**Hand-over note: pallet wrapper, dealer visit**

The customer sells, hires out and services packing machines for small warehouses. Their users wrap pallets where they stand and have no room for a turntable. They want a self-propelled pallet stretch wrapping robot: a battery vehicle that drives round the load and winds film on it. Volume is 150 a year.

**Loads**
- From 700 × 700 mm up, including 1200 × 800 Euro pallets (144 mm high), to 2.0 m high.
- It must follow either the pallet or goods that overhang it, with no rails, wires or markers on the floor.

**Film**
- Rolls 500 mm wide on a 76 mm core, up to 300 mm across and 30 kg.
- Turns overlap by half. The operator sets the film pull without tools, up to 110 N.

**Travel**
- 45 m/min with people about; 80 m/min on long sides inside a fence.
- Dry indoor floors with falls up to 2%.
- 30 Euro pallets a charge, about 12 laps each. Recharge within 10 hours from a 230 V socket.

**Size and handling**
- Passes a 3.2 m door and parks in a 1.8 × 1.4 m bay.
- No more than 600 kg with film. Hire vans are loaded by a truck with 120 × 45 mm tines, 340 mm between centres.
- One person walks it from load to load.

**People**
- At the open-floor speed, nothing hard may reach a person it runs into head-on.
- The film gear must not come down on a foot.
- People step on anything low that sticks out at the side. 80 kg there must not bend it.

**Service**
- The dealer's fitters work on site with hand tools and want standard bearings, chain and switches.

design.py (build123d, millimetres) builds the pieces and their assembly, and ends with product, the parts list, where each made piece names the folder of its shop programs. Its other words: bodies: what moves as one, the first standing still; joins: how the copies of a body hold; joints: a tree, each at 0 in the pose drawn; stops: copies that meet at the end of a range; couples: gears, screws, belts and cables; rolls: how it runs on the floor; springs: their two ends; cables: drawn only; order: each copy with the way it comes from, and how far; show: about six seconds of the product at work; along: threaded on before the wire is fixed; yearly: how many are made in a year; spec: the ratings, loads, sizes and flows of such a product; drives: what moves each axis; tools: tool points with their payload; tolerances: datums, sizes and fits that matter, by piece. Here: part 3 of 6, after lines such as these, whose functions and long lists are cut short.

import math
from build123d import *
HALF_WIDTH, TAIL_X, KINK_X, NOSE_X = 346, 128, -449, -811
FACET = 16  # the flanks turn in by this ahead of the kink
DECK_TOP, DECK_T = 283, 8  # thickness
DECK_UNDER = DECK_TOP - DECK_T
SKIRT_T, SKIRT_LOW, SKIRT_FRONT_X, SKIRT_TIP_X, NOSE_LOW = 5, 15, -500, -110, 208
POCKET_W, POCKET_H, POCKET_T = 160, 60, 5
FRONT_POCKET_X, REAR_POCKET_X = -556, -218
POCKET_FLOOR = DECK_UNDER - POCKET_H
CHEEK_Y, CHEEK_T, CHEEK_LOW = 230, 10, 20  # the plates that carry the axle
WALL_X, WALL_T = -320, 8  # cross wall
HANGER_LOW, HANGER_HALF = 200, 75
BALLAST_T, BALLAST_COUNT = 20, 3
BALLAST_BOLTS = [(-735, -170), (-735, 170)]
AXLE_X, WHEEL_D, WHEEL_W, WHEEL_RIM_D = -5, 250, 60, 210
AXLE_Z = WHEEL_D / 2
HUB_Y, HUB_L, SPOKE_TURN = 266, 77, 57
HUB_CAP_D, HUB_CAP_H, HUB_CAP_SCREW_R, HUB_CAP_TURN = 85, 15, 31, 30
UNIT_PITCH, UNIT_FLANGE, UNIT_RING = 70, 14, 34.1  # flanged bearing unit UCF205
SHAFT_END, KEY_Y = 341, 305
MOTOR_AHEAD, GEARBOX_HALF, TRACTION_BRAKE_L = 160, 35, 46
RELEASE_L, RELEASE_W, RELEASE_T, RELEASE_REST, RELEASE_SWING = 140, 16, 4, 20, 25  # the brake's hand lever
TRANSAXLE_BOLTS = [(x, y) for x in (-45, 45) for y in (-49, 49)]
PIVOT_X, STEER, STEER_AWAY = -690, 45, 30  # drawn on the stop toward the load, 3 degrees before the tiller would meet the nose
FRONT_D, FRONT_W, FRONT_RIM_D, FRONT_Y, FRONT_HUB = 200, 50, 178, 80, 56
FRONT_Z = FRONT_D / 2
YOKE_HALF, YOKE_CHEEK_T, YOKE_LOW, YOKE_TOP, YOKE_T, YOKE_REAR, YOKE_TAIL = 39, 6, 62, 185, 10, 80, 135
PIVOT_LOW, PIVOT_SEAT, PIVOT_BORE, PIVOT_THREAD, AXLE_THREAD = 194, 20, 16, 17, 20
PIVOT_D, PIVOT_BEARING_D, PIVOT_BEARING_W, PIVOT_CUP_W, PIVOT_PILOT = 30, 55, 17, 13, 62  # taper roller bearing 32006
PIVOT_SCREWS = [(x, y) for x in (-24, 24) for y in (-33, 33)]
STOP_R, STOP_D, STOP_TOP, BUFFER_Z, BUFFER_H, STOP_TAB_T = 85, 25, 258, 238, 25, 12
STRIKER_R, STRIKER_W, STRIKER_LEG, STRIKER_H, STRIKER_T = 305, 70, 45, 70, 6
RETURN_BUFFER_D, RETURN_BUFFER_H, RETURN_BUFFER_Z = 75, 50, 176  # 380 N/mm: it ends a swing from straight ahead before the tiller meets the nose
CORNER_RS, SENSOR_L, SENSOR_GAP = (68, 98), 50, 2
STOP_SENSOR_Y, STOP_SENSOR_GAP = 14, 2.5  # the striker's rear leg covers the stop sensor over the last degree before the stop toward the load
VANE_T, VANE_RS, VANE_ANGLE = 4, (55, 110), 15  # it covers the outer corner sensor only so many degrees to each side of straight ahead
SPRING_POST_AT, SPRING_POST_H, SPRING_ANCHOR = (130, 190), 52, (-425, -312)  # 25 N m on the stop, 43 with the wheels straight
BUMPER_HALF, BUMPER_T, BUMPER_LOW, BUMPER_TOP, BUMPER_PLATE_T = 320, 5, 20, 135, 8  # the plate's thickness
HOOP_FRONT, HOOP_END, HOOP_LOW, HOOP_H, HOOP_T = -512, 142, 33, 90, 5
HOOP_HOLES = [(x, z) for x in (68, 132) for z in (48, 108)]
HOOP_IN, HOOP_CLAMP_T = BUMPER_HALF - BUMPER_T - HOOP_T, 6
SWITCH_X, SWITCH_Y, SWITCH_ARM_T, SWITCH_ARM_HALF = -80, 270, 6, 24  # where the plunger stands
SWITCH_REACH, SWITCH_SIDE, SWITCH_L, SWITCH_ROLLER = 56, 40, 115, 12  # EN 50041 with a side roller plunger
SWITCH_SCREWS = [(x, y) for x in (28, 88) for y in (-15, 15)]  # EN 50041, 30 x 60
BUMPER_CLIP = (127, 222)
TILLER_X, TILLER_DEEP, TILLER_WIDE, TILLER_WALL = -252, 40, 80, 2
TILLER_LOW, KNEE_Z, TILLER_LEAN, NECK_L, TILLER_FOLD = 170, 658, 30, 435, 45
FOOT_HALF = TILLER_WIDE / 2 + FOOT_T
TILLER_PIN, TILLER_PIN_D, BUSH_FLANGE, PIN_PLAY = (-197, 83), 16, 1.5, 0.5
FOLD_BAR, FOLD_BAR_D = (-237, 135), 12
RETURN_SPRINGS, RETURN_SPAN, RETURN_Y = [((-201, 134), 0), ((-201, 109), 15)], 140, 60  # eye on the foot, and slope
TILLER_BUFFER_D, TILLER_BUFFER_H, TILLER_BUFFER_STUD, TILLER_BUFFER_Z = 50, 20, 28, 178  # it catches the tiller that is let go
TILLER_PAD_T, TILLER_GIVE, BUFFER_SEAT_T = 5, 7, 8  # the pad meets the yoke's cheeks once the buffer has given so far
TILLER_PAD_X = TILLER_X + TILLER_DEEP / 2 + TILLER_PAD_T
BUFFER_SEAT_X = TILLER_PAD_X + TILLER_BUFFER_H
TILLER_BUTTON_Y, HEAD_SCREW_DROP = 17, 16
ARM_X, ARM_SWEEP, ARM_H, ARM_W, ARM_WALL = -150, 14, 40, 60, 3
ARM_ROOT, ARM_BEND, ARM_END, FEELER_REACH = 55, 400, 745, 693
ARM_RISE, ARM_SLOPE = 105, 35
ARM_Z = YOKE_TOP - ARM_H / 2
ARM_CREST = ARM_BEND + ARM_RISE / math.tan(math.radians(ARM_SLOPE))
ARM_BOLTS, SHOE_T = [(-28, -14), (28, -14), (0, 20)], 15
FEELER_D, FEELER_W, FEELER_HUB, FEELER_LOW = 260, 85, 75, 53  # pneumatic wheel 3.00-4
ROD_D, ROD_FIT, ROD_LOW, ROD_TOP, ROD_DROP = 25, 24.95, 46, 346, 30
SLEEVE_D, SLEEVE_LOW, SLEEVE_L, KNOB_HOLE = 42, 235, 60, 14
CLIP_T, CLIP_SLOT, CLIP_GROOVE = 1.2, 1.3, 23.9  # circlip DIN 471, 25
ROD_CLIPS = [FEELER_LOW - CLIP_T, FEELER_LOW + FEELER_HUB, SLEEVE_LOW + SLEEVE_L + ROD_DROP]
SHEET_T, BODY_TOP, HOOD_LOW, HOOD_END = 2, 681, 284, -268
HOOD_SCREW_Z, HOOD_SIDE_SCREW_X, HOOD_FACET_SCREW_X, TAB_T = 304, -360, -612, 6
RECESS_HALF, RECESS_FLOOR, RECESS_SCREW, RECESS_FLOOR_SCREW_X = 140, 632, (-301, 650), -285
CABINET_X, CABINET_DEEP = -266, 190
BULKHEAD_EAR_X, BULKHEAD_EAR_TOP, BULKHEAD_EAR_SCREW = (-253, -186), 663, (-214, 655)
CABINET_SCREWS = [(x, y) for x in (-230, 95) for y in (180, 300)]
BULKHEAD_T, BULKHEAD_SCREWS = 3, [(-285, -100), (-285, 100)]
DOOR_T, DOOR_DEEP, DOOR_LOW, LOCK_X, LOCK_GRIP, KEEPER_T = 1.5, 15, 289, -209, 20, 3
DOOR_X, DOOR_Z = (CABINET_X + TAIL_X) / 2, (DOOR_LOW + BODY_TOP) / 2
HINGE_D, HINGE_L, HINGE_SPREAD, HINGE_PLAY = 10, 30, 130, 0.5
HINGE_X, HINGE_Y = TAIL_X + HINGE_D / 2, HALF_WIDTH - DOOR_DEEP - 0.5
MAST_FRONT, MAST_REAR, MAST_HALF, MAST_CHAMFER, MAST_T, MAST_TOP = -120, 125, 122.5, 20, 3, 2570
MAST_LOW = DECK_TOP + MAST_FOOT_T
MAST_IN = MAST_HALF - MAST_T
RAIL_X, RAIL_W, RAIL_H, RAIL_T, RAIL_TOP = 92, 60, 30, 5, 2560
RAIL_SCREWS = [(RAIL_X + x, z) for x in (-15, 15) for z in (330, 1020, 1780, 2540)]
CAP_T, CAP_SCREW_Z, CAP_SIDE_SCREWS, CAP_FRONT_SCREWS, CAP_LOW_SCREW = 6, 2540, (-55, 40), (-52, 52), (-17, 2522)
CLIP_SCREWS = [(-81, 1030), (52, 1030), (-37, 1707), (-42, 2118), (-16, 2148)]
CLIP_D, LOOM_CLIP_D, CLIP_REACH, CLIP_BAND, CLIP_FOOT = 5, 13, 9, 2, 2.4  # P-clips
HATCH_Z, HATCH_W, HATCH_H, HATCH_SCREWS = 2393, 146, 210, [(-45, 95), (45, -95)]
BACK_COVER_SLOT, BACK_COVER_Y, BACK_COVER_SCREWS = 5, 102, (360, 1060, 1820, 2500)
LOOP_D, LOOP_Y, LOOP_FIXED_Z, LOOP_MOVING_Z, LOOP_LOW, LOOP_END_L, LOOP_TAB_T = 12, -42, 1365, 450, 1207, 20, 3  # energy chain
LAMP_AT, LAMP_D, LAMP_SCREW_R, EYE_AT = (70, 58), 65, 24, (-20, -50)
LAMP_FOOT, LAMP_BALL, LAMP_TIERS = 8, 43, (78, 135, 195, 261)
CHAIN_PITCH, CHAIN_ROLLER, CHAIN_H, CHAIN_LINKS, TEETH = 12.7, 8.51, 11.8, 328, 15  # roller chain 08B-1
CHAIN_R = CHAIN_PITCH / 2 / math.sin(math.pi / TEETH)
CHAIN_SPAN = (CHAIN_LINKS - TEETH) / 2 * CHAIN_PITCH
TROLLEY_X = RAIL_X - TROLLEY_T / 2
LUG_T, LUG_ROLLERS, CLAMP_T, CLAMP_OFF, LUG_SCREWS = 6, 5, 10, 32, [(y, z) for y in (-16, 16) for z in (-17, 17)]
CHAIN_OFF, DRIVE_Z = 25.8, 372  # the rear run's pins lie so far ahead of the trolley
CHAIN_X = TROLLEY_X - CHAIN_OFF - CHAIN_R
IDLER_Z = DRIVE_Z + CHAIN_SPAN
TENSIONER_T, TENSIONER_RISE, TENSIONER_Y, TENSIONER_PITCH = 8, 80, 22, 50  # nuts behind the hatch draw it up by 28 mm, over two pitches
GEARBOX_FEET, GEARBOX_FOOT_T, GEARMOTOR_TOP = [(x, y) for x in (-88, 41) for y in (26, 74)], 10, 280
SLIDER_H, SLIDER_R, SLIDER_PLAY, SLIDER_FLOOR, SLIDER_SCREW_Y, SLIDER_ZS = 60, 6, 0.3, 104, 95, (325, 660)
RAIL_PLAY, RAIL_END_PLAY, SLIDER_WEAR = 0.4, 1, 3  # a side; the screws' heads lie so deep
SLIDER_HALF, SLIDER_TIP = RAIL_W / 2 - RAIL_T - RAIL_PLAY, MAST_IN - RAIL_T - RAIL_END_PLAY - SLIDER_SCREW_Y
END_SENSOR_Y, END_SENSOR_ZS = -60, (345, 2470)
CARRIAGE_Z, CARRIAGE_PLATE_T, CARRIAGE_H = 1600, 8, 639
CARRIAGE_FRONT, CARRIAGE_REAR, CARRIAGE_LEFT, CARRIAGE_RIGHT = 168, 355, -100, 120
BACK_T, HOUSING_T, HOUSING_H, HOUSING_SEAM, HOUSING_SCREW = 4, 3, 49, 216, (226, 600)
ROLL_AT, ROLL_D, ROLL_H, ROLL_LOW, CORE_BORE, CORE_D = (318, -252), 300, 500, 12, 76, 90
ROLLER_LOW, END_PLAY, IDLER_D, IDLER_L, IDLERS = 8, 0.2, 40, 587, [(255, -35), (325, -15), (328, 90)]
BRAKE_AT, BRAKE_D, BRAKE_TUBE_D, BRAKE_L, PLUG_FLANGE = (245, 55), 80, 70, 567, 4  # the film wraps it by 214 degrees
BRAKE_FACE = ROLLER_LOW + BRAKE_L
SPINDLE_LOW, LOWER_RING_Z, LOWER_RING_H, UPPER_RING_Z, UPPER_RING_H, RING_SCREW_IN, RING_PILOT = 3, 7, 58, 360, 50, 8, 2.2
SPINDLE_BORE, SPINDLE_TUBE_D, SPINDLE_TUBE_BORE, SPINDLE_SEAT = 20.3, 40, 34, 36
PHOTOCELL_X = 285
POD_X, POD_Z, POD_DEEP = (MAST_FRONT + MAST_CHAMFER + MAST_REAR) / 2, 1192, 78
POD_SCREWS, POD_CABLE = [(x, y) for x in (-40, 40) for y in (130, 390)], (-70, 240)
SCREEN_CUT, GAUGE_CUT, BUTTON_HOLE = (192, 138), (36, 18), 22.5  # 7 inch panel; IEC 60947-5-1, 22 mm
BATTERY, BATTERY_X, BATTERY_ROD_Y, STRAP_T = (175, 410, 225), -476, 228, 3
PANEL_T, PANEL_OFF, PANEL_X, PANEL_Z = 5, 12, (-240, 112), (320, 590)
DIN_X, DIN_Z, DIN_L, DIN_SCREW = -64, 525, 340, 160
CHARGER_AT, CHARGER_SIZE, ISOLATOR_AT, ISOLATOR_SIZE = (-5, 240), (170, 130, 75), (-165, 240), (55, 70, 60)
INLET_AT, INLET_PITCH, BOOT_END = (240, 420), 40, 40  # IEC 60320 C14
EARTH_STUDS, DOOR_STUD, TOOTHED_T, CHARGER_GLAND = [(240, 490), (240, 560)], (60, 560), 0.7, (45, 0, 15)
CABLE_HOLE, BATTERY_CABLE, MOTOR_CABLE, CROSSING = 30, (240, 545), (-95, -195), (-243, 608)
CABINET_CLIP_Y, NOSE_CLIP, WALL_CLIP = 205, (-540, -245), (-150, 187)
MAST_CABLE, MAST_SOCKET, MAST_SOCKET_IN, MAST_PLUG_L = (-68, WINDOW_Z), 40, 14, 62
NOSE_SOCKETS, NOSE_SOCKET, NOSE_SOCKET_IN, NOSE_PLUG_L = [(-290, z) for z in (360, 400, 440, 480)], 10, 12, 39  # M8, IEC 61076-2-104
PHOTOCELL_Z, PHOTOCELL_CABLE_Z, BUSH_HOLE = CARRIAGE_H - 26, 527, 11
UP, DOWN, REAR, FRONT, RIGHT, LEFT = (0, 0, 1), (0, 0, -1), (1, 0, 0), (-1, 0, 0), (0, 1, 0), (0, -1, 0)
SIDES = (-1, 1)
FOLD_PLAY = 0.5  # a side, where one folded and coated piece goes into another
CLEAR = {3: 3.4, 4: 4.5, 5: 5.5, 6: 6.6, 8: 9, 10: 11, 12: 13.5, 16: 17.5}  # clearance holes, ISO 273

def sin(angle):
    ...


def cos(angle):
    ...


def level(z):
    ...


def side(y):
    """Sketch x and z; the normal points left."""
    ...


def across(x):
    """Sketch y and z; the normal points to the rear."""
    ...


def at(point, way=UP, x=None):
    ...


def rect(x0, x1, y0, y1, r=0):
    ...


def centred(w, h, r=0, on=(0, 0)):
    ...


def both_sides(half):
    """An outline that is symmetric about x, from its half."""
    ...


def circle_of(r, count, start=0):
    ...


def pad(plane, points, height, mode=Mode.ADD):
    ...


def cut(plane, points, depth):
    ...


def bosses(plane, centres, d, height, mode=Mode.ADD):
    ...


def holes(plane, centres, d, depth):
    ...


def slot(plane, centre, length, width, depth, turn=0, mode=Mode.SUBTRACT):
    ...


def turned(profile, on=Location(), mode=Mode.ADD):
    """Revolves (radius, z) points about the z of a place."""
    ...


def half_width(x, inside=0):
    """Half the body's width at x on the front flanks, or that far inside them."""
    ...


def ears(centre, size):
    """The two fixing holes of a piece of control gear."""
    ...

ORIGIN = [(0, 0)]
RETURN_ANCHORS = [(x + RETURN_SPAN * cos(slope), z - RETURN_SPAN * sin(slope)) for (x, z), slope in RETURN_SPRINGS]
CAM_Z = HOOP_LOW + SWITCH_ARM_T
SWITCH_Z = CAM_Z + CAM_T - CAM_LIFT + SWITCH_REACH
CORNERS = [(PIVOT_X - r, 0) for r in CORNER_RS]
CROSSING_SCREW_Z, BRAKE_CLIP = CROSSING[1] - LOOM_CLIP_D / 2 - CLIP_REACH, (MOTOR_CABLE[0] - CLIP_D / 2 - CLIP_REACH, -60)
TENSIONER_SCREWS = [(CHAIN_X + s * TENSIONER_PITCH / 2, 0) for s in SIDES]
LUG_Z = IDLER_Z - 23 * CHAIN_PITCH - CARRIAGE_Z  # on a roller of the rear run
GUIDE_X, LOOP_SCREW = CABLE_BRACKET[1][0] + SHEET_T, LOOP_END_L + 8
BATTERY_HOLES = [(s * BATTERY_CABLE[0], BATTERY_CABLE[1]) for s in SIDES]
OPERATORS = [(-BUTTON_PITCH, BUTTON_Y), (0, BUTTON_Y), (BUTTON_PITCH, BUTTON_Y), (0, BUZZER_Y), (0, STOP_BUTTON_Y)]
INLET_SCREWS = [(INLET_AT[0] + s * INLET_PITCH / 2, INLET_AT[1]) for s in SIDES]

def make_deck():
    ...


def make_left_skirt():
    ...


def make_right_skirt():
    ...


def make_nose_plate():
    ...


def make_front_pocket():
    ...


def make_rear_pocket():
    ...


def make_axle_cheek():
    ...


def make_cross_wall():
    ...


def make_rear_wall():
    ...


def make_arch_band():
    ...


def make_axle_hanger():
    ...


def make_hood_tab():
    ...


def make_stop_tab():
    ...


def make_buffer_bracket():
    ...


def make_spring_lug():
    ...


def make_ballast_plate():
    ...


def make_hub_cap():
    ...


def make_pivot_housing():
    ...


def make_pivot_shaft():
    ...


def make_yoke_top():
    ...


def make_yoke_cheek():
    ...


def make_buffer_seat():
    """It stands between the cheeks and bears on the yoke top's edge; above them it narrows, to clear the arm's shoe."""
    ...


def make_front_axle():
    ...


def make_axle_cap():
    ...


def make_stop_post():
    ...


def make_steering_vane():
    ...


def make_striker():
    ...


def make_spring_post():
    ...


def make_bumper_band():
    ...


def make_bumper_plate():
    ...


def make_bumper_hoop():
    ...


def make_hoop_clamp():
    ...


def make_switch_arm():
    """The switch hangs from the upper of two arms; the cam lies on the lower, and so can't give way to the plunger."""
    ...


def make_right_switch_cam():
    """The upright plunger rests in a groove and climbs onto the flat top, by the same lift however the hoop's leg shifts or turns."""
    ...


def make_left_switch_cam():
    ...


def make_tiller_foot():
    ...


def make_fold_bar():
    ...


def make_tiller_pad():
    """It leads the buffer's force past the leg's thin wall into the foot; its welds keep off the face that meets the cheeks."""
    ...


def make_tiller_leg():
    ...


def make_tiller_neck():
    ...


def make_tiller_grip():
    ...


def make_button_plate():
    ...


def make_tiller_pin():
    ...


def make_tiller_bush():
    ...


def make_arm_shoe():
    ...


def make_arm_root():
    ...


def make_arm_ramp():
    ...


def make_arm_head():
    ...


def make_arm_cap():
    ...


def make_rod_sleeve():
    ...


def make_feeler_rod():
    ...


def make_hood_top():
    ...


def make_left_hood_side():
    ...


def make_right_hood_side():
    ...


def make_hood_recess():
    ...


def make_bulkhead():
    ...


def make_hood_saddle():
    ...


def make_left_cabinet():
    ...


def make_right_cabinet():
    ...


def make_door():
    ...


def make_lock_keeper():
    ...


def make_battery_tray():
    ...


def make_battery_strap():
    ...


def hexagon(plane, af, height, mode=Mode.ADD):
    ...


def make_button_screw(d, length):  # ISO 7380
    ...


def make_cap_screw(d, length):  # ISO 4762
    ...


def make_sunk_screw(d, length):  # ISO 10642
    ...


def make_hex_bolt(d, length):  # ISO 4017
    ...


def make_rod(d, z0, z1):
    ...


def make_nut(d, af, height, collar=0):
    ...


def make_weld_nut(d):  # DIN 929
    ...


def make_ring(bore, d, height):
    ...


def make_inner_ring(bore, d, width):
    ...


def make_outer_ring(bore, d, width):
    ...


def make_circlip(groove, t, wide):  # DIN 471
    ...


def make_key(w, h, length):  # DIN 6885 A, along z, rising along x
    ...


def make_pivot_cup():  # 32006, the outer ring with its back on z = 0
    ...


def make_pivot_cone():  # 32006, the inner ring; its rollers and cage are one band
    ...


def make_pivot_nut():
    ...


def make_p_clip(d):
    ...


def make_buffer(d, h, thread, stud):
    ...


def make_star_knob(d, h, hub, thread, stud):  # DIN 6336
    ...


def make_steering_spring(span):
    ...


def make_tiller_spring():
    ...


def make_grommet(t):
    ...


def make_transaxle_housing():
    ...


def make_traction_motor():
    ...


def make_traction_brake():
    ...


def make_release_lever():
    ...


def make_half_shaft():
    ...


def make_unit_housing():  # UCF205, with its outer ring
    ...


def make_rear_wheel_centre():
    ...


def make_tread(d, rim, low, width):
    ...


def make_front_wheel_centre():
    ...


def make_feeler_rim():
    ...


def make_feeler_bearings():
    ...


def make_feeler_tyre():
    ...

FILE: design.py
def make_gearmotor():
    low, top = MAST_LOW - DRIVE_Z, GEARMOTOR_TOP
    (front, left), (rear, right) = GEARBOX_FEET[0], GEARBOX_FEET[-1]
    with BuildPart() as gearmotor:
        pad(side(88), [(-72, low), (30, low), (30, 45, 15), (-72, 45, 5)], 76)
        pad(level(low), rect(front - 9, rear + 9, left - 9, right + 9, 5), GEARBOX_FOOT_T)
        turned([(0, 45), (30, 45), (30, 58), (43, 58), (43, 68), (38, 68), (38, 222), (36, 222), (36, 226), (40, 226), (40, top - 20, 4), (28, top - 20),
                (28, top, 4), (0, top)], Pos(-40, 56))  # motor, brake and encoder
        holes(side(88), ORIGIN, 20.1, 76)
        holes(level(low), GEARBOX_FEET, CLEAR[8], GEARBOX_FOOT_T)
    return gearmotor.part


def make_gearmotor_shaft():
    with BuildPart() as shaft:
        turned([(0, -88), (10, -88), (10, 25), (9, 26), (0, 26)])
        slot(across(6.5), (0, 10.5), 25, 6, 4, 90)
    return shaft.part


def sprocket_teeth():
    seat = 0.505 * CHAIN_ROLLER
    bosses(level(-3.6), ORIGIN, 66.2, 7.2)
    holes(level(-3.6), circle_of(CHAIN_R, TEETH), 2 * seat, 7.2)
    for k in range(TEETH):
        cut(level(-3.6).rotated((0, 0, 360 * k / TEETH)), both_sides([(CHAIN_R - 2.2, 3.6), (CHAIN_R + 3, 6.6)]), 7.2)


def make_drive_sprocket():
    with BuildPart() as sprocket:
        sprocket_teeth()
        bosses(level(3.6), ORIGIN, 45, 20.8)
        holes(level(-3.6), ORIGIN, 20, 28)
        cut(level(-3.6), rect(0, 12.8, -3, 3), 28)
        holes(Plane.YZ, [(0, 14)], 6, 23)
    return sprocket.part


def make_idler_sprocket():
    with BuildPart() as sprocket:
        sprocket_teeth()
        bosses(level(-6), ORIGIN, 40, 12)
        holes(level(-6), ORIGIN, 24.1, 12)
    return sprocket.part


def make_lift_chain():
    run, step = CHAIN_SPAN / CHAIN_PITCH, 360 / TEETH
    straight = [k * CHAIN_PITCH for k in range(math.ceil(run))]
    pins = [(x, CHAIN_R) for x in straight] + [(x, -CHAIN_R) for x in [CHAIN_SPAN - x for x in straight]]
    pins += [(CHAIN_SPAN + CHAIN_R * sin(step * (k + 0.5)), CHAIN_R * cos(step * (k + 0.5))) for k in range(TEETH // 2)]
    pins += [(-CHAIN_R * sin(step * (k + 0.5)), -CHAIN_R * cos(step * (k + 0.5))) for k in range(TEETH // 2)]
    with BuildPart() as chain:
        for s in SIDES:
            slot(level(s * 3.9), (CHAIN_SPAN / 2, 0), CHAIN_SPAN + 2 * CHAIN_R + CHAIN_H, 2 * CHAIN_R + CHAIN_H, s * 3.4, mode=Mode.ADD)  # link plates
        slot(level(-8), (CHAIN_SPAN / 2, 0), CHAIN_SPAN + 2 * CHAIN_R - CHAIN_H, 2 * CHAIN_R - CHAIN_H, 16)
        bosses(level(-3.9), pins, CHAIN_ROLLER, 7.8)
    return chain.part


def make_hinge_half(pin):
    r = HINGE_D / 2
    with BuildPart() as half:
        bosses(Plane.XY, ORIGIN, HINGE_D, -HINGE_L if pin else HINGE_L)
        pad(Plane.XY, rect(0, r, 0, r), -HINGE_L if pin else HINGE_L)
        if pin:
            bosses(Plane.XY, ORIGIN, 5.9, HINGE_L + HINGE_PLAY)
            holes(level(HINGE_L + HINGE_PLAY), ORIGIN, 4, -8)  # its screw keeps the door from being lifted off
        else:
            holes(Plane.XY, ORIGIN, 6, HINGE_L)
    return half.part


def make_lock_barrel():
    with BuildPart() as barrel:
        bosses(Plane.XY, ORIGIN, 19, 0.2 - LOCK_GRIP)
        pad(Plane.XY, centred(20, 16), -LOCK_GRIP, Mode.INTERSECT)
        turned([(0, 0), (11.5, 0), (11.5, 1.5), (10, 2.5), (0, 2.5)])
        holes(level(2.5), ORIGIN, 13, -LOCK_GRIP - 3)
    return barrel.part


def make_lock_plug():
    with BuildPart() as plug:
        bosses(level(2.5), ORIGIN, 12.9, -LOCK_GRIP - 2.5)
        pad(level(-LOCK_GRIP), centred(6, 6), -1.8)  # drives the cam
        holes(level(-LOCK_GRIP - 2), ORIGIN, 4, 8)
        cut(level(2.5), centred(2, 8), -12)  # keyway
    return plug.part


def make_lock_cam():
    with BuildPart() as cam:
        pad(level(-LOCK_GRIP), rect(-8, 45, -8, 8, 5), -2)
        cut(level(-LOCK_GRIP), centred(6.05, 6.05), -2)
    return cam.part


# ---- Bought electrics

def make_battery():
    w, length, h = BATTERY
    with BuildPart() as battery:
        pad(Plane.XY, centred(w, length, 6), h)
        bosses(level(h), [(55, s * 170) for s in SIDES], 20, 16)  # terminals
    return battery.part


def make_control_unit(size, studs):
    w, h, deep = size
    with BuildPart() as unit:
        pad(Plane.XY, centred(w, h, 4), deep)
        pad(Plane.XY, centred(0.6 * w, h + 28, 4), 3)
        holes(Plane.XY, ears((0, 0), size), CLEAR[5], 3)
        bosses(level(deep), [(w * ((k + 0.5) / studs - 0.5), h / 2 - 12) for k in range(studs)], 11, 6)  # terminals
    return unit.part


def make_charger():
    with BuildPart() as charger:
        add(make_control_unit(CHARGER_SIZE, 3))
        bosses(level(CHARGER_SIZE[2]), [CHARGER_GLAND[:2]], 18, CHARGER_GLAND[2])  # the mains lead is sealed in
    return charger.part


def make_din_rail():  # EN 60715, 35 x 7.5
    with BuildPart() as rail:
        pad(across(-DIN_L / 2), [(y, z) for z, y in both_sides([(0, 13.5), (6.5, 13.5), (6.5, 17.5), (7.5, 17.5), (7.5, 12.5), (1, 12.5)])], DIN_L)
        holes(Plane.XY, [(s * DIN_SCREW, 0) for s in SIDES], CLEAR[5], 1)
    return rail.part


def make_rail_unit(w, h, deep):
    with BuildPart() as unit:
        pad(across(-w / 2),
            [(y, z) for z, y in both_sides([(7.5, 17.5), (6.5, 17.5), (6.5, 14.5), (4, 14.5), (4, h / 2), (0.65 * deep, h / 2),
                                            (0.65 * deep, 0.3 * h), (deep, 0.3 * h)])],
            w)
    return unit.part


def make_mains_inlet():  # IEC 60320 C14
    with BuildPart() as inlet:
        pad(Plane.XY, centred(50, 23, 8), 3)
        pad(Plane.XY, centred(27, 19.6, 3), -20)
        cut(level(3), centred(24, 16, 3), -17)
        holes(Plane.XY, [(s * INLET_PITCH / 2, 0) for s in SIDES], CLEAR[3], 3)
    return inlet.part


def make_inlet_boot():
    with BuildPart() as boot:
        pad(level(-SHEET_T), centred(32, 24.6, 5.5), SHEET_T - BOOT_END)
        cut(level(-SHEET_T), centred(26, 18.6, 2.5), SHEET_T + 4 - BOOT_END)  # stretched over the inlet
        holes(level(-BOOT_END), ORIGIN, 7.2, 4)
        holes(level(-BOOT_END), [(0, 7)], 3.2, 4)
    return boot.part


def make_mast_socket():
    r = MAST_SOCKET / 2
    with BuildPart() as socket:
        turned([(0, -MAST_SOCKET_IN), (r, -MAST_SOCKET_IN), (r, 0), (r + 5, 0), (r + 5, 3), (r, 3), (r, 15), (0, 15)])
    return socket.part


def make_mast_plug():
    r = MAST_SOCKET / 2
    with BuildPart() as plug:
        turned([(r, 4), (r + 4, 4), (r + 4, 26, 1), (r, 26), (r, MAST_PLUG_L - 15), (r - 4, MAST_PLUG_L), (0, MAST_PLUG_L), (0, 15), (r, 15)])
    return plug.part


def make_nose_socket():
    r = NOSE_SOCKET / 2
    with BuildPart() as socket:
        turned([(0, -NOSE_SOCKET_IN), (r, -NOSE_SOCKET_IN), (r, 0), (6.5, 0), (6.5, 3), (4, 3), (4, -4), (0, -4)])
    return socket.part


def make_nose_plug():
    with BuildPart() as plug:
        turned([(0, -3.5), (4, -3.5), (4, 3), (5, 3), (5, NOSE_PLUG_L - 10), (3.5, NOSE_PLUG_L), (0, NOSE_PLUG_L)])
    return plug.part


def make_proximity_switch():
    with BuildPart() as sensor:
        turned([(0, 0), (5, 0), (5, 1), (6, 1), (6, SENSOR_L - 5), (4, SENSOR_L), (0, SENSOR_L)])
    return sensor.part


def make_photocell():
    with BuildPart() as photocell:
        bosses(level(-30), ORIGIN, 18, 45)
        hexagon(Plane.XY, 24, 4)
    return photocell.part


def make_bumper_switch():
    half, axle = SWITCH_SIDE / 2, SWITCH_REACH - SWITCH_ROLLER / 2
    with BuildPart() as switch:
        pad(Plane.XY, rect(20, SWITCH_L - 18, -half, half, 3), SWITCH_SIDE)
        pad(level(5), rect(-15, 24, -15, 15, 3), 30)  # head
        bosses(level(half), ORIGIN, 10, axle - half)  # plunger, at rest
        bosses(across(-2), [(0, axle)], SWITCH_ROLLER, 4)  # roller
        bosses(across(SWITCH_L), [(0, half)], 24, -18)  # gland
        holes(Plane.XY, SWITCH_SCREWS, 5, 10)
    return switch.part


def make_ring_terminal():
    with BuildPart() as terminal:
        bosses(Plane.XY, ORIGIN, 9.5, 0.8)
        pad(Plane.XY, rect(0, 8, -1.7, 1.7), 0.8)
        bosses(across(6.5), [(0, 2.2)], 4, 5)
        holes(Plane.XY, ORIGIN, 5.3, 0.8)
    return terminal.part


def make_button(d, bezel, h):
    with BuildPart() as button:
        turned([(0, -16), (d / 2, -16), (d / 2, 0), (bezel / 2, 0), (bezel / 2, h, 0.25 * h), (d / 2 - 1, h), (d / 2 - 1, h - 1), (0, h - 1)])
    return button.part


def make_key_switch():
    with BuildPart() as switch:
        add(make_button(22, 29.5, 10))
        bosses(level(9), ORIGIN, 14, 7)
        cut(level(16), centred(2, 8), -6)
    return switch.part


def make_stop_button():
    with BuildPart() as button:
        turned([(0, -16), (11, -16), (11, 0), (14.75, 0), (14.75, 11), (9, 11), (9, 20), (20, 20, 1.5), (20, 39, 9), (0, 39)])
    return button.part


def make_contact_block():
    with BuildPart() as block:
        bosses(Plane.XY, ORIGIN, 29, -16)  # ring nut
        pad(level(-16), centred(29.5, 38, 2), -29)
        holes(Plane.XY, ORIGIN, 22, -16)
    return block.part


def make_legend_plate():
    with BuildPart() as plate:
        bosses(Plane.XY, ORIGIN, 28, 1)
        pad(Plane.XY, rect(-8, 8, 0, 18), 1)
        pad(Plane.XY, rect(-13.5, 13.5, 16, 35, 1), 1)
        holes(Plane.XY, ORIGIN, 22.3, 1)
    return plate.part


def make_touch_screen():
    w, h = SCREEN_CUT
    with BuildPart() as screen:
        pad(Plane.XY, centred(w + 8, h + 8, 3), 6)
        pad(Plane.XY, centred(w - 1, h - 1, 1), -34)
        cut(level(6), centred(w + 2.4, h - 17.6, on=(0, 10)), -1)
    return screen.part


def make_screen_glass():
    with BuildPart() as glass:
        pad(level(5), centred(SCREEN_CUT[0], SCREEN_CUT[1] - 20, on=(0, 10)), 1)
    return glass.part


def make_panel_clamp(w, h):
    with BuildPart() as clamp:
        pad(Plane.XY, centred(w + 10, h + 10, 3), -6)
        cut(Plane.XY, centred(w - 1, h - 1, 1), -6)
    return clamp.part


def make_battery_gauge():
    w, h = GAUGE_CUT
    with BuildPart() as gauge:
        pad(Plane.XY, centred(w + 4, h + 4, 2), 3)
        pad(Plane.XY, centred(w - 1, h - 1, 1), -30)
    return gauge.part


def make_lamp_base():
    r = LAMP_D / 2
    with BuildPart() as base:
        turned([(0, 0), (31, 0), (31, LAMP_FOOT, 2), (10, LAMP_FOOT), (10, LAMP_TIERS[0]), (r, LAMP_TIERS[0], 2), (r, LAMP_TIERS[1]), (0, LAMP_TIERS[1])])
        turned([(0, -15), (27, -15, 8), (27, 15, 8), (0, 15)], at((6, 0, LAMP_BALL), RIGHT))  # swivel
        holes(Plane.XY, circle_of(LAMP_SCREW_R, 3), CLEAR[5], LAMP_FOOT)
        holes(Plane.XY, ORIGIN, 10, LAMP_TIERS[0])
    return base.part


def make_lamp_tier(k):
    with BuildPart() as tier:
        turned([(0, 0), (LAMP_D / 2, 0), (LAMP_D / 2, LAMP_TIERS[k + 1] - LAMP_TIERS[k], k), (0, LAMP_TIERS[k + 1] - LAMP_TIERS[k])])
    return tier.part


def make_film_roll():
    with BuildPart() as film:
        turned([(CORE_D / 2, 0), (ROLL_D / 2, 0, 3), (ROLL_D / 2, ROLL_H, 3), (CORE_D / 2, ROLL_H)])
    return film.part


# ---- Where the copies stand

def upright(point, way):
    return at(point, way, Vector(UP).cross(Vector(way)))


def on(plane, points, lift=0):
    frame = plane.location if isinstance(plane, Plane) else plane
    return [frame * Pos(x, y, lift) for x, y in points]


def under(z, points):
    return [at((x, y, z), DOWN, REAR) for x, y in points]


def flanks(y, points):
    """On the left face and on the right one, pointing outward."""
    return [upright((x, s * y, z), (0, s, 0)) for s in SIDES for x, z in points]


def within(frame, places):
    return [frame * place for place in places]


def behind(screws, grip):
    """The nuts of these screws."""
    return [screw * Pos(0, 0, -grip) * FLIP for screw in screws]


FLIP = Rot(180, 0, 0)
HOOD_SCREWS = [*flanks(HALF_WIDTH, [(HOOD_SIDE_SCREW_X, HOOD_SCREW_Z)]), upright((NOSE_X, 0, HOOD_SCREW_Z), FRONT),
               *[upright((HOOD_FACET_SCREW_X, s * half_width(HOOD_FACET_SCREW_X), HOOD_SCREW_Z), (-sin(FACET), s * cos(FACET), 0)) for s in SIDES]]
RECESS_SCREWS = [*flanks(-RECESS_HALF, [RECESS_SCREW]), Pos(RECESS_FLOOR_SCREW_X, 0, RECESS_FLOOR)]

AXLES = [at((AXLE_X, 0, AXLE_Z), (0, s, 0), (cos(SPOKE_TURN), 0, sin(SPOKE_TURN))) for s in SIDES]
HUBS = [axle * Pos(0, 0, HUB_Y) for axle in AXLES]
TRACTION_BRAKE = at((AXLE_X - MOTOR_AHEAD, GEARBOX_HALF, AXLE_Z), RIGHT, REAR)
RELEASE = TRACTION_BRAKE * Pos(0, 0, TRACTION_BRAKE_L) * Rot(0, 0, -RELEASE_REST)
UNITS = flanks(CHEEK_Y, [(AXLE_X, AXLE_Z)])
UNIT_BOLTS = [p for unit in UNITS for p in on(unit, circle_of(UNIT_PITCH / 2 / cos(45), 4, 45), UNIT_FLANGE)]
HUB_CAP_SCREWS = [p for hub in HUBS for p in on(hub, circle_of(HUB_CAP_SCREW_R, 4, HUB_CAP_TURN), HUB_L + HUB_CAP_H)]

STEERING = Pos(PIVOT_X, 0, 0) * Rot(0, 0, -STEER)
PIVOT_ENDS = [STEERING * Pos(0, 0, PIVOT_LOW), STEERING * Pos(0, 0, DECK_TOP) * FLIP]
PIVOT_BEARINGS = [end * Pos(0, 0, PIVOT_SEAT) * FLIP for end in PIVOT_ENDS]
STOP_FACE = Pos(PIVOT_X, 0, 0) * Rot(0, 0, STEER_AWAY) * upright((-STOP_R, -STOP_D / 2 - BUFFER_H, DECK_UNDER), LEFT)
STEERING_BUFFER = STOP_FACE * Pos(0, BUFFER_Z - DECK_UNDER) * FLIP
BRACKET_FACE = at((PIVOT_X + STRIKER_R, -RETURN_BUFFER_H, RETURN_BUFFER_Z), LEFT, REAR)
CORNER_SENSORS = on(level(STOP_TOP + SENSOR_GAP), CORNERS)
STOP_SENSOR, STOP_SENSOR_NUT = [at((x, STOP_SENSOR_Y, RETURN_BUFFER_Z), REAR, RIGHT)
                                for x in (PIVOT_X + STRIKER_R + STRIKER_W / 2 + STOP_SENSOR_GAP, WALL_X + WALL_T)]
FRONT_HUBS = within(STEERING, flanks(FRONT_Y, [(0, FRONT_Z)]))
FRONT_BEARINGS = [hub * Pos(0, 0, z) for hub in FRONT_HUBS for z in (0, FRONT_HUB - 14)]
SPRING_POSTS = [Pos(*SPRING_ANCHOR, BUMPER_TOP), STEERING * Pos(*SPRING_POST_AT, BUMPER_TOP)]
SPRING_ENDS = [(post * Pos(0, 0, SPRING_POST_H)).position for post in SPRING_POSTS]
HOOP_SCREWS = within(STEERING, flanks(BUMPER_HALF, HOOP_HOLES))
SWITCHES = within(STEERING, under(SWITCH_Z, both_sides([(SWITCH_X, -SWITCH_Y)])))
SWITCH_CAMS = on(STEERING, both_sides([(SWITCH_X, -SWITCH_Y)]), CAM_Z)
SWITCH_ARMS = [STEERING * Pos(0, 0, z + SWITCH_ARM_T / 2) * Rot(90 - 90 * s, 0, 0) * Pos(0, 0, -SWITCH_ARM_T / 2) for s in SIDES for z in (HOOP_LOW, SWITCH_Z)]
BUMPER_CLIPS = [STEERING * at((x, y, BUMPER_TOP - BUMPER_PLATE_T), DOWN, FRONT) for x, y in reversed(both_sides([BUMPER_CLIP]))]

NECK = STEERING * Pos(TILLER_X, 0, KNEE_Z) * Rot(0, TILLER_LEAN, 0)
TILLER_BUSHES = within(STEERING, flanks(FOOT_HALF, [TILLER_PIN]))
BUFFER_SEAT, TILLER_PAD = [STEERING * upright((x, 0, TILLER_BUFFER_Z), REAR) for x in (BUFFER_SEAT_X, TILLER_PAD_X - TILLER_PAD_T)]
TILLER_BUTTONS = [NECK * Pos(0, s * TILLER_BUTTON_Y, NECK_L) for s in SIDES]
HEAD_SCREWS = [NECK * upright((s * TILLER_DEEP / 2, 0, NECK_L - HEAD_SCREW_DROP), (s, 0, 0)) for s in SIDES]
HEAD_NUTS = behind(HEAD_SCREWS, TILLER_WALL + FOLD_PLAY + SHEET_T)
RETURN_EYES = [eye for eye, _ in RETURN_SPRINGS]
EYE_BOLTS, ANCHOR_BOLTS = [within(STEERING, flanks(RETURN_Y + 5, points)) for points in (RETURN_EYES, RETURN_ANCHORS)]
EYE_NUTS, ANCHOR_NUTS = within(STEERING, flanks(FOOT_HALF, RETURN_EYES)), within(STEERING, flanks(YOKE_HALF, RETURN_ANCHORS))
RETURNS = [STEERING * at((x, s * RETURN_Y, z), (cos(slope), 0, -sin(slope)), (sin(slope), 0, cos(slope))) for s in SIDES for (x, z), slope in RETURN_SPRINGS]

ARM = STEERING * Pos(ARM_X, 0, 0) * Rot(0, 0, ARM_SWEEP)
FEELER = ARM * Pos(0, FEELER_REACH, 0)
CLAMP_KNOB = FEELER * at((ROD_FIT / 2 + 30, 0, ARM_Z + ARM_RISE), REAR)

DOORS = [at((DOOR_X, s * HALF_WIDTH, DOOR_Z), (0, -s, 0), REAR) for s in SIDES]
LOCKS = [at((LOCK_X, s * HALF_WIDTH, DOOR_Z), (0, s, 0), FRONT) for s in SIDES]
HINGES = [(s, Pos(HINGE_X, s * HINGE_Y, DOOR_Z + k * HINGE_SPREAD)) for s in SIDES for k in SIDES]
BATTERIES = [Pos(BATTERY_X + s * BATTERY[0] / 2, 0, DECK_TOP + SHEET_T) * Rot(0, 0, 90 - 90 * s) for s in SIDES]
BATTERY_TOP, BATTERY_RODS = DECK_TOP + SHEET_T + BATTERY[2], [(BATTERY_X, s * BATTERY_ROD_Y) for s in SIDES]
PANEL_Y = -RECESS_HALF - PANEL_OFF - PANEL_T
PANEL = side(PANEL_Y).location
RAIL_UNITS = {"PLC": (-158, 120, 90, 62), "Safety relay": (-85, 22.5, 99, 100), "Fuse holder": (-52, 36, 80, 60), "Terminal block": (25, 104, 70, 55)}  # x and size
CABINET_FLOOR = DECK_TOP + SHEET_T
CABINET_FEET = on(level(CABINET_FLOOR), [(x, s * y) for s in SIDES for x, y in CABINET_SCREWS])
INLET, INLET_SCREW_PLACES = at((TAIL_X, *INLET_AT), REAR, RIGHT), on(across(TAIL_X + 3), INLET_SCREWS)
EARTHS = [at((TAIL_X, *centre), FRONT, lead) for centre, lead in zip(EARTH_STUDS, (DOWN, RIGHT))]
DOOR_EARTH = at((DOOR_STUD[0], HALF_WIDTH - DOOR_T, DOOR_STUD[1]), LEFT, REAR)
EARTH_TERMINALS = [*[earth * Pos(0, 0, SHEET_T + 4.7) for earth in EARTHS], DOOR_EARTH * Pos(0, 0, 1)]
NOSE_PLUGS = [at((CABINET_X, y, z), FRONT) for y, z in NOSE_SOCKETS]
EAR_SCREWS = [upright((BULKHEAD_EAR_SCREW[0], s * (RECESS_HALF - BULKHEAD_T), BULKHEAD_EAR_SCREW[1]), (0, -s, 0)) for s in SIDES]
CROSSING_CLIPS = [at((CABINET_X + t, y, CROSSING_SCREW_Z), REAR, DOWN) for t, y in ((SHEET_T, -CABINET_CLIP_Y), (BULKHEAD_T, 0), (SHEET_T, CABINET_CLIP_Y))]
CROSSING_SCREWS = [at((CABINET_X, clip.position.Y, CROSSING_SCREW_Z), FRONT) for clip in CROSSING_CLIPS]
DECK_CLIPS = [at((*NOSE_CLIP, DECK_TOP), UP, RIGHT), at((*BRAKE_CLIP, DECK_UNDER), DOWN, FRONT), at((WALL_X + WALL_T, *WALL_CLIP), REAR, DOWN)]
MAST_PLUG = at((MAST_CABLE[0], -MAST_HALF, MAST_CABLE[1]), LEFT, REAR)

CHAIN = at((CHAIN_X, 0, DRIVE_Z), LEFT, UP)
DRIVE = CHAIN * Rot(0, 0, 90)
TOP_IDLER = CHAIN * Pos(CHAIN_SPAN, 0) * Rot(0, 0, 90 - 180 / TEETH)

TENSIONER_TOP = IDLER_Z + TENSIONER_RISE
TENSIONER_NUTS = [*under(MAST_TOP - CAP_T, TENSIONER_SCREWS), *on(level(TENSIONER_TOP), TENSIONER_SCREWS),
                  *under(TENSIONER_TOP - TENSIONER_T, TENSIONER_SCREWS)]
END_SENSORS = [at((RAIL_X - RAIL_W / 2, END_SENSOR_Y, z), FRONT, RIGHT) for z in END_SENSOR_ZS]
RAIL_SCREW_PLACES = flanks(MAST_HALF, RAIL_SCREWS)
CAP_SCREWS = [*flanks(MAST_HALF, [(x, CAP_SCREW_Z) for x in CAP_SIDE_SCREWS]), *[at((MAST_FRONT, y, CAP_SCREW_Z), FRONT) for y in CAP_FRONT_SCREWS],
              *on(side(-MAST_HALF), [CAP_LOW_SCREW])]
CLIPS = [at((x, -MAST_IN, z), RIGHT, REAR) for x, z in CLIP_SCREWS]
HATCH_SCREW_PLACES = [at((MAST_FRONT - DOOR_T, y, HATCH_Z + z), FRONT) for y, z in HATCH_SCREWS]
BACK_SCREWS = on(across(RAIL_X + RAIL_W / 2 + SHEET_T), [(s * BACK_COVER_Y, z) for s in SIDES for z in BACK_COVER_SCREWS])
LAMP = Pos(*LAMP_AT, MAST_TOP)

CARRIAGE = Pos(0, 0, CARRIAGE_Z)
SLIDERS = [CARRIAGE * Pos(RAIL_X, s * SLIDER_SCREW_Y, z) * Rot(90 - 90 * s, 0, 0) for s in SIDES for z in SLIDER_ZS]
SLIDER_SCREWS = [slider * at((SLIDER_WEAR - SLIDER_HALF, 0, 0), FRONT) for slider in SLIDERS]
CHAIN_CLAMP = CARRIAGE * at((TROLLEY_X - CLAMP_OFF - CLAMP_T, 0, LUG_Z), REAR, RIGHT)
LOOP_ENDS = [upright((GUIDE_X + SHEET_T, LOOP_Y, LOOP_FIXED_Z + LOOP_SCREW), REAR), CARRIAGE * upright((TROLLEY_X, LOOP_Y, LOOP_MOVING_Z + LOOP_SCREW), FRONT)]
IDLER_FEET = on(CARRIAGE, IDLERS)
IDLER_BEARINGS = [foot * Pos(0, 0, ROLLER_LOW + z) for foot in IDLER_FEET for z in (0, IDLER_L - 10)]
BRAKE, SPINDLE = CARRIAGE * Pos(*BRAKE_AT), CARRIAGE * Pos(*ROLL_AT)
BRAKE_ENDS = [BRAKE * Pos(0, 0, ROLLER_LOW), BRAKE * Pos(0, 0, BRAKE_FACE) * FLIP]
RING_SCREWS = [SPINDLE * at((SPINDLE_TUBE_D / 2, 0, z), REAR) for z in (LOWER_RING_Z + LOWER_RING_H + RING_SCREW_IN, UPPER_RING_Z - RING_SCREW_IN)]
HOUSING_SCREWS = [CARRIAGE * at((HOUSING_SCREW[0], y, HOUSING_SCREW[1]), way) for y, way in ((CARRIAGE_LEFT, LEFT), (CARRIAGE_RIGHT, RIGHT))]
HOUSING_NUTS = behind(HOUSING_SCREWS, HOUSING_T + FOLD_PLAY + BACK_T)
PHOTOCELL = CARRIAGE * at((PHOTOCELL_X, CARRIAGE_RIGHT, PHOTOCELL_Z), RIGHT)
CABLE_BUSHES = [LAMP * Pos(0, 0, -CAP_T) * FLIP,
                *[CARRIAGE * at((x, 0, PHOTOCELL_CABLE_Z), out) for x, out in ((CARRIAGE_FRONT + BACK_T, REAR), (TROLLEY_X, FRONT))]]

POD = at((POD_X, -MAST_HALF, POD_Z), LEFT, REAR)
POD_FACE = POD * Pos(0, 0, POD_DEEP + SHEET_T)
START, RESET, KEY_SWITCH, BUZZER, STOP_BUTTON = on(POD_FACE, OPERATORS)
MAST_NUTS = behind(HATCH_SCREW_PLACES, DOOR_T + MAST_T) + behind(on(POD, POD_SCREWS), MAST_T)
SADDLE_NUTS = behind(RECESS_SCREWS[:2], SHEET_T + FOLD_PLAY + BULKHEAD_T) + behind(RECESS_SCREWS[2:], SHEET_T + BULKHEAD_T)


def copies(part, places):
    return [place * part for place in places]


def lifted(places, z):
    return [place * Pos(0, 0, z) for place in places]


if __name__ == "__main__":
    m4x6, m5x8, m5x10, m6x10, m6x16 = [make_button_screw(d, length) for d, length in ((4, 6), (5, 8), (5, 10), (6, 10), (6, 16))]
    m8x20, nut5, nut8, locknut12 = make_cap_screw(8, 20), make_nut(5, 8, 4.7), make_nut(8, 13, 6.8), make_nut(12, 18, 10.8, 3.6)
    sensor, sensor_nut, block, washer12 = make_proximity_switch(), make_nut(12, 18, 6), make_contact_block(), make_ring(13, 37, 3)
    spring_way = SPRING_ENDS[1] - SPRING_ENDS[0]
    assembly = Compound(children=[
        Pos(0, 0, DECK_UNDER) * make_deck(),  # Deck-1
        Location() * make_left_skirt(),  # Left skirt-1
        Location() * make_right_skirt(),  # Right skirt-1
        at((NOSE_X, 0, (DECK_TOP + NOSE_LOW) / 2), REAR, RIGHT) * make_nose_plate(),  # Nose plate-1
        Pos(FRONT_POCKET_X, 0, POCKET_FLOOR - POCKET_T) * make_front_pocket(),  # Front fork pocket-1
        Pos(REAR_POCKET_X, 0, POCKET_FLOOR - POCKET_T) * make_rear_pocket(),  # Rear fork pocket-1
        *copies(make_axle_cheek(), [at((AXLE_X, y, AXLE_Z), LEFT, REAR) for y in (CHEEK_T - CHEEK_Y, CHEEK_Y)]),  # Axle cheek
        at((WALL_X, 0, DECK_UNDER), REAR, RIGHT) * make_cross_wall(),  # Cross wall-1
        at((TAIL_X - WALL_T, 0, DECK_UNDER), REAR, DOWN) * make_rear_wall(),  # Rear wall-1
        *copies(make_arch_band(), [at((AXLE_X, y, AXLE_Z), LEFT, REAR) for y in (-CHEEK_Y, HALF_WIDTH - SKIRT_T)]),  # Arch band
        Pos(AXLE_X, 0, HANGER_LOW) * make_axle_hanger(),  # Axle hanger-1
        *copies(make_hood_tab(), lifted(HOOD_SCREWS, -SHEET_T - TAB_T)),  # Hood tab
        STOP_FACE * make_stop_tab(),  # Stop tab-1
        BRACKET_FACE * make_buffer_bracket(),  # Buffer bracket-1
        Pos(*SPRING_ANCHOR, BUMPER_TOP - WALL_T) * make_spring_lug(),  # Spring lug-1
        *copies(make_spring_post(), SPRING_POSTS),  # Spring post
        Pos(BATTERY_X, 0, DECK_TOP) * make_battery_tray(),  # Battery tray-1
        *copies(make_ballast_plate(), [Pos(0, 0, DECK_TOP + k * BALLAST_T) for k in range(BALLAST_COUNT)]),  # Ballast plate
        *copies(make_hex_bolt(8, 70), on(level(DECK_TOP + BALLAST_COUNT * BALLAST_T), BALLAST_BOLTS)),  # Ballast bolt

        Pos(AXLE_X, 0, AXLE_Z) * make_transaxle_housing(),  # Transaxle gearbox-1
        at((AXLE_X - MOTOR_AHEAD, -GEARBOX_HALF, AXLE_Z), LEFT, REAR) * make_traction_motor(),  # Traction motor-1
        TRACTION_BRAKE * make_traction_brake(),  # Traction brake-1
        RELEASE * make_release_lever(),  # Brake release lever-1
        *copies(make_half_shaft(), AXLES),  # Half shaft
        *copies(m8x20, within(Pos(AXLE_X, 0), under(HANGER_LOW - 12, TRANSAXLE_BOLTS))),  # Transaxle screw
        *copies(make_unit_housing(), UNITS),  # Axle bearing housing
        *copies(make_ring(25, 33.7, UNIT_RING), lifted(HUBS, -UNIT_RING)),  # Axle bearing inner ring
        *copies(make_hex_bolt(10, 25), UNIT_BOLTS),  # Axle bearing bolt
        *copies(make_key(8, 7, 50), [axle * Pos(8.5, 0, KEY_Y) for axle in AXLES]),  # Wheel key
        *copies(make_rear_wheel_centre(), HUBS),  # Rear wheel centre
        *copies(make_tread(WHEEL_D, WHEEL_RIM_D, 9, WHEEL_W), HUBS),  # Rear tyre
        *copies(make_ring(9, 36, 3), lifted(HUBS, HUB_L)),  # Shaft end washer
        *copies(make_hex_bolt(8, 20), lifted(HUBS, HUB_L + 3)),  # Shaft end bolt, thread lock
        *copies(make_hub_cap(), lifted(HUBS, HUB_L)),  # Hub cap
        *copies(make_sunk_screw(5, 25), HUB_CAP_SCREWS),  # Hub cap screw

        Pos(PIVOT_X, 0, PIVOT_LOW) * make_pivot_housing(),  # Pivot housing-1
        *copies(make_sunk_screw(6, 20), on(Pos(PIVOT_X, 0, DECK_TOP), PIVOT_SCREWS)),  # Pivot screw
        *copies(make_pivot_cup(), PIVOT_BEARINGS),  # Pivot bearing outer ring
        *copies(make_pivot_cone(), PIVOT_BEARINGS),  # Pivot bearing inner ring
        PIVOT_ENDS[1] * make_ring(PIVOT_D + 0.2, PIVOT_BEARING_D - 1, PIVOT_SEAT - PIVOT_BEARING_W),  # Pivot washer-1
        STEERING * Pos(0, 0, DECK_TOP) * make_pivot_nut(),  # Pivot locknut-1
        STEERING * Pos(0, 0, YOKE_TOP) * make_pivot_shaft(),  # Pivot shaft-1
        STEERING * Pos(0, 0, YOKE_TOP - YOKE_T) * make_yoke_top(),  # Yoke top-1
        *copies(make_yoke_cheek(), [STEERING * side(y).location for y in (YOKE_CHEEK_T - YOKE_HALF, YOKE_HALF)]),  # Yoke cheek
        BUFFER_SEAT * make_buffer_seat(),  # Buffer seat-1
        BUFFER_SEAT * FLIP * make_buffer(TILLER_BUFFER_D, TILLER_BUFFER_H, 10, TILLER_BUFFER_STUD),  # Tiller buffer-1
        STEERING * at((0, 0, FRONT_Z), RIGHT) * make_front_axle(),  # Front axle-1
        STEERING * Pos(-STOP_R, 0, YOKE_TOP) * make_stop_post(),  # Stop post-1
        STEERING * Pos(0, 0, STOP_TOP - VANE_T) * make_steering_vane(),  # Steering vane-1
        STEERING_BUFFER * make_buffer(25, BUFFER_H, 6, 18),  # Steering buffer-1
        STOP_FACE * Pos(0, BUFFER_Z - DECK_UNDER, STOP_TAB_T) * make_nut(6, 10, 5.2),  # Buffer nut-1
        Pos(PIVOT_X + STRIKER_R, 0, BUMPER_TOP) * make_striker(),  # Striker-1
        BRACKET_FACE * FLIP * make_buffer(RETURN_BUFFER_D, RETURN_BUFFER_H, 12, 37),  # Return buffer-1
        BRACKET_FACE * Pos(0, 0, STOP_TAB_T) * locknut12,  # Return buffer nut-1
        *copies(sensor, CORNER_SENSORS),  # Corner sensor
        *copies(sensor, lifted(END_SENSORS, RAIL_X - RAIL_W / 2 - TROLLEY_X + SENSOR_GAP)),  # Lift end sensor
        STOP_SENSOR * sensor,  # Steering stop sensor-1
        *copies(sensor_nut, [*under(DECK_UNDER, CORNERS), *lifted(END_SENSORS, TAB_T), STOP_SENSOR_NUT]),  # Sensor nut
        at(SPRING_ENDS[0], spring_way, spring_way.cross(Vector(UP))) * make_steering_spring(spring_way.length),  # Steering spring-1
        *copies(make_front_wheel_centre(), FRONT_HUBS),  # Front wheel centre
        *copies(make_tread(FRONT_D, FRONT_RIM_D, 0, FRONT_W), FRONT_HUBS),  # Front tyre
        *copies(make_outer_ring(20, 47, 14), FRONT_BEARINGS),  # Front bearing outer ring
        *copies(make_inner_ring(20, 47, 14), FRONT_BEARINGS),  # Front bearing inner ring
        *copies(make_ring(20.2, 26, FRONT_HUB - 28), lifted(FRONT_HUBS, 14)),  # Front bearing spacer
        *copies(make_axle_cap(), lifted(FRONT_HUBS, FRONT_HUB)),  # Axle cap

        STEERING * Pos(0, 0, BUMPER_TOP - BUMPER_PLATE_T) * make_bumper_plate(),  # Bumper plate-1
        STEERING * make_bumper_band(),  # Bumper band-1
        STEERING * make_bumper_hoop(),  # Bumper hoop-1
        SWITCH_CAMS[0] * make_left_switch_cam(),  # Left switch cam-1
        SWITCH_CAMS[1] * make_right_switch_cam(),  # Right switch cam-1
        *copies(make_hoop_clamp(), [STEERING * side(y).location for y in (HOOP_CLAMP_T - HOOP_IN, HOOP_IN)]),  # Hoop clamp
        *copies(make_switch_arm(), SWITCH_ARMS),  # Switch arm
        *copies(m6x16, HOOP_SCREWS),  # Hoop screw
        *copies(make_bumper_switch(), SWITCHES),  # Bumper switch
        *copies(make_button_screw(5, 12), [screw for switch in SWITCHES for screw in behind(on(switch, SWITCH_SCREWS), SWITCH_ARM_T)]),  # Switch screw

        STEERING * make_tiller_foot(),  # Tiller foot-1
        STEERING * at((FOLD_BAR[0], -TILLER_WIDE / 2, FOLD_BAR[1]), RIGHT) * make_fold_bar(),  # Fold stop bar-1
        STEERING * Pos(TILLER_X, 0, TILLER_LOW) * make_tiller_leg(),  # Tiller leg-1
        TILLER_PAD * make_tiller_pad(),  # Tiller pad-1
        NECK * make_tiller_neck(),  # Tiller neck-1
        *copies(make_tiller_grip(), [NECK * at((0, 0, 0), (s, 0, 0), (0, s, 0)) for s in SIDES]),  # Tiller grip
        NECK * Pos(0, 0, NECK_L) * make_button_plate(),  # Button plate-1
        *copies(make_weld_nut(4), HEAD_NUTS),  # Button plate nut
        *copies(make_button_screw(4, 8), HEAD_SCREWS),  # Button plate screw, thread lock
        *copies(make_button(16, 19, 6), TILLER_BUTTONS),  # Drive button
        *copies(make_nut(16, 19, 3), lifted(TILLER_BUTTONS, -SHEET_T - 3)),  # Drive button nut
        *copies(make_tiller_bush(), TILLER_BUSHES),  # Tiller bush
        STEERING * at((TILLER_PIN[0], 0, TILLER_PIN[1]), RIGHT) * make_tiller_pin(),  # Tiller pin-1
        *copies(make_circlip(15.2, 1, 2.2), lifted(TILLER_BUSHES, BUSH_FLANGE + PIN_PLAY + 0.05)),  # Tiller circlip
        *copies(make_hex_bolt(8, 25), EYE_BOLTS),  # Spring eye bolt
        *copies(make_hex_bolt(8, 35), ANCHOR_BOLTS),  # Spring anchor bolt
        *copies(nut8, EYE_NUTS + ANCHOR_NUTS),  # Spring bolt nut
        *copies(make_tiller_spring(), RETURNS),  # Tiller spring

        ARM * Pos(0, 0, YOKE_TOP) * make_arm_shoe(),  # Arm shoe-1
        *copies(m8x20, within(ARM, under(YOKE_TOP - YOKE_T, ARM_BOLTS))),  # Arm screw
        ARM * at((0, ARM_ROOT, ARM_Z), RIGHT, UP) * make_arm_root(),  # Arm root-1
        ARM * at((0, ARM_BEND, ARM_Z), (0, cos(ARM_SLOPE), sin(ARM_SLOPE)), (0, -sin(ARM_SLOPE), cos(ARM_SLOPE))) * make_arm_ramp(),  # Arm ramp-1
        ARM * at((0, ARM_CREST, ARM_Z + ARM_RISE), RIGHT, UP) * make_arm_head(),  # Arm head-1
        ARM * at((0, ARM_END, ARM_Z + ARM_RISE), RIGHT, UP) * make_arm_cap(),  # Arm cap-1
        FEELER * Pos(0, 0, SLEEVE_LOW) * make_rod_sleeve(),  # Rod sleeve-1
        CLAMP_KNOB * make_star_knob(40, 25, 14, 8, 30),  # Clamp knob-1
        FEELER * Pos(0, 0, ROD_LOW) * make_feeler_rod(),  # Feeler rod-1
        *copies(make_circlip(CLIP_GROOVE, CLIP_T, 3), [FEELER * Pos(0, 0, z) for z in ROD_CLIPS]),  # Rod circlip
        FEELER * Pos(0, 0, FEELER_LOW) * make_feeler_bearings(),  # Feeler bearings-1
        FEELER * Pos(0, 0, FEELER_LOW) * make_feeler_rim(),  # Feeler rim-1
        FEELER * Pos(0, 0, FEELER_LOW) * make_feeler_tyre(),  # Feeler tyre-1

        Location() * make_hood_top(),  # Hood top-1
        Location() * make_left_hood_side(),  # Left hood side-1
        Location() * make_right_hood_side(),  # Right hood side-1
        Location() * make_hood_recess(),  # Hood recess-1
        *copies(make_button_screw(6, 8), HOOD_SCREWS),  # Hood screw
        *copies(m5x10, RECESS_SCREWS),  # Recess screw
        Location() * make_bulkhead(),  # Bulkhead-1
        Location() * make_hood_saddle(),  # Hood saddle-1
        *copies(make_weld_nut(5), SADDLE_NUTS),  # Saddle nut
        *copies(m6x10, on(level(DECK_TOP + BULKHEAD_T), BULKHEAD_SCREWS)),  # Bulkhead screw
        *copies(m5x10, EAR_SCREWS),  # Bulkhead ear screw, thread lock
        *copies(nut5, behind(EAR_SCREWS, BULKHEAD_T + SHEET_T)),  # Bulkhead ear nut
        Location() * make_left_cabinet(),  # Left cabinet-1
        Location() * make_right_cabinet(),  # Right cabinet-1
        *copies(make_ring(6.4, 11, TOOTHED_T), CABINET_FEET),  # Earthing washer
        *copies(m6x10, lifted(CABINET_FEET, TOOTHED_T)),  # Cabinet screw
        *copies(make_door(), DOORS),  # Door
        *copies(make_hinge_half(True), [place * Rot(0, 0, 135 + 45 * s) for s, place in HINGES]),  # Hinge pin half
        *copies(make_hinge_half(False), [place * Rot(0, 0, 135 - 45 * s) for s, place in HINGES]),  # Hinge socket half
        *copies(m4x6, lifted([place for _, place in HINGES], HINGE_L + HINGE_PLAY)),  # Hinge screw, thread lock
        *copies(make_lock_keeper(), [at((CABINET_X + SHEET_T, s * (HALF_WIDTH - LOCK_GRIP), DOOR_Z), (0, s, 0), REAR) for s in SIDES]),  # Lock keeper
        *copies(make_lock_barrel(), LOCKS),  # Lock barrel
        *copies(make_lock_plug(), LOCKS),  # Lock plug
        *copies(make_lock_cam(), LOCKS),  # Lock cam
        *copies(m4x6, [lock * Pos(0, 0, -LOCK_GRIP - 2) * FLIP for lock in LOCKS]),  # Lock cam screw, thread lock

        *copies(make_nut(19, 22, 3), lifted(LOCKS, -DOOR_T - 3)),  # Lock nut
        *copies(make_grommet(SHEET_T), on(across(CABINET_X), BATTERY_HOLES) + flanks(RECESS_HALF, [CROSSING])),  # Cabinet grommet
        *copies(make_p_clip(LOOM_CLIP_D), CROSSING_CLIPS + DECK_CLIPS[:1] + BUMPER_CLIPS),  # Loom clip
        *copies(m5x10, lifted(DECK_CLIPS, CLIP_FOOT)),  # Deck clip screw, thread lock
        *copies(make_button_screw(5, 16), behind(BUMPER_CLIPS, BUMPER_PLATE_T)),  # Bumper clip screw, thread lock
        Pos(*MOTOR_CABLE, DECK_UNDER) * make_grommet(DECK_T + SHEET_T),  # Deck grommet-1
        *copies(make_nose_socket(), NOSE_PLUGS[:3]),  # Nose socket
        NOSE_PLUGS[3] * make_nose_socket(),  # Tiller socket-1
        *copies(make_nut(NOSE_SOCKET, 12, 2.5), behind(NOSE_PLUGS, SHEET_T)),  # Nose socket nut
        *copies(make_nose_plug(), NOSE_PLUGS[:3]),  # Nose plug
        NOSE_PLUGS[3] * make_nose_plug(),  # Tiller plug-1

        *copies(make_battery(), BATTERIES),  # Battery
        Pos(BATTERY_X, 0, BATTERY_TOP) * make_battery_strap(),  # Battery strap-1
        *copies(make_rod(8, -250, 0), on(level(DECK_UNDER + 250), BATTERY_RODS)),  # Battery rod
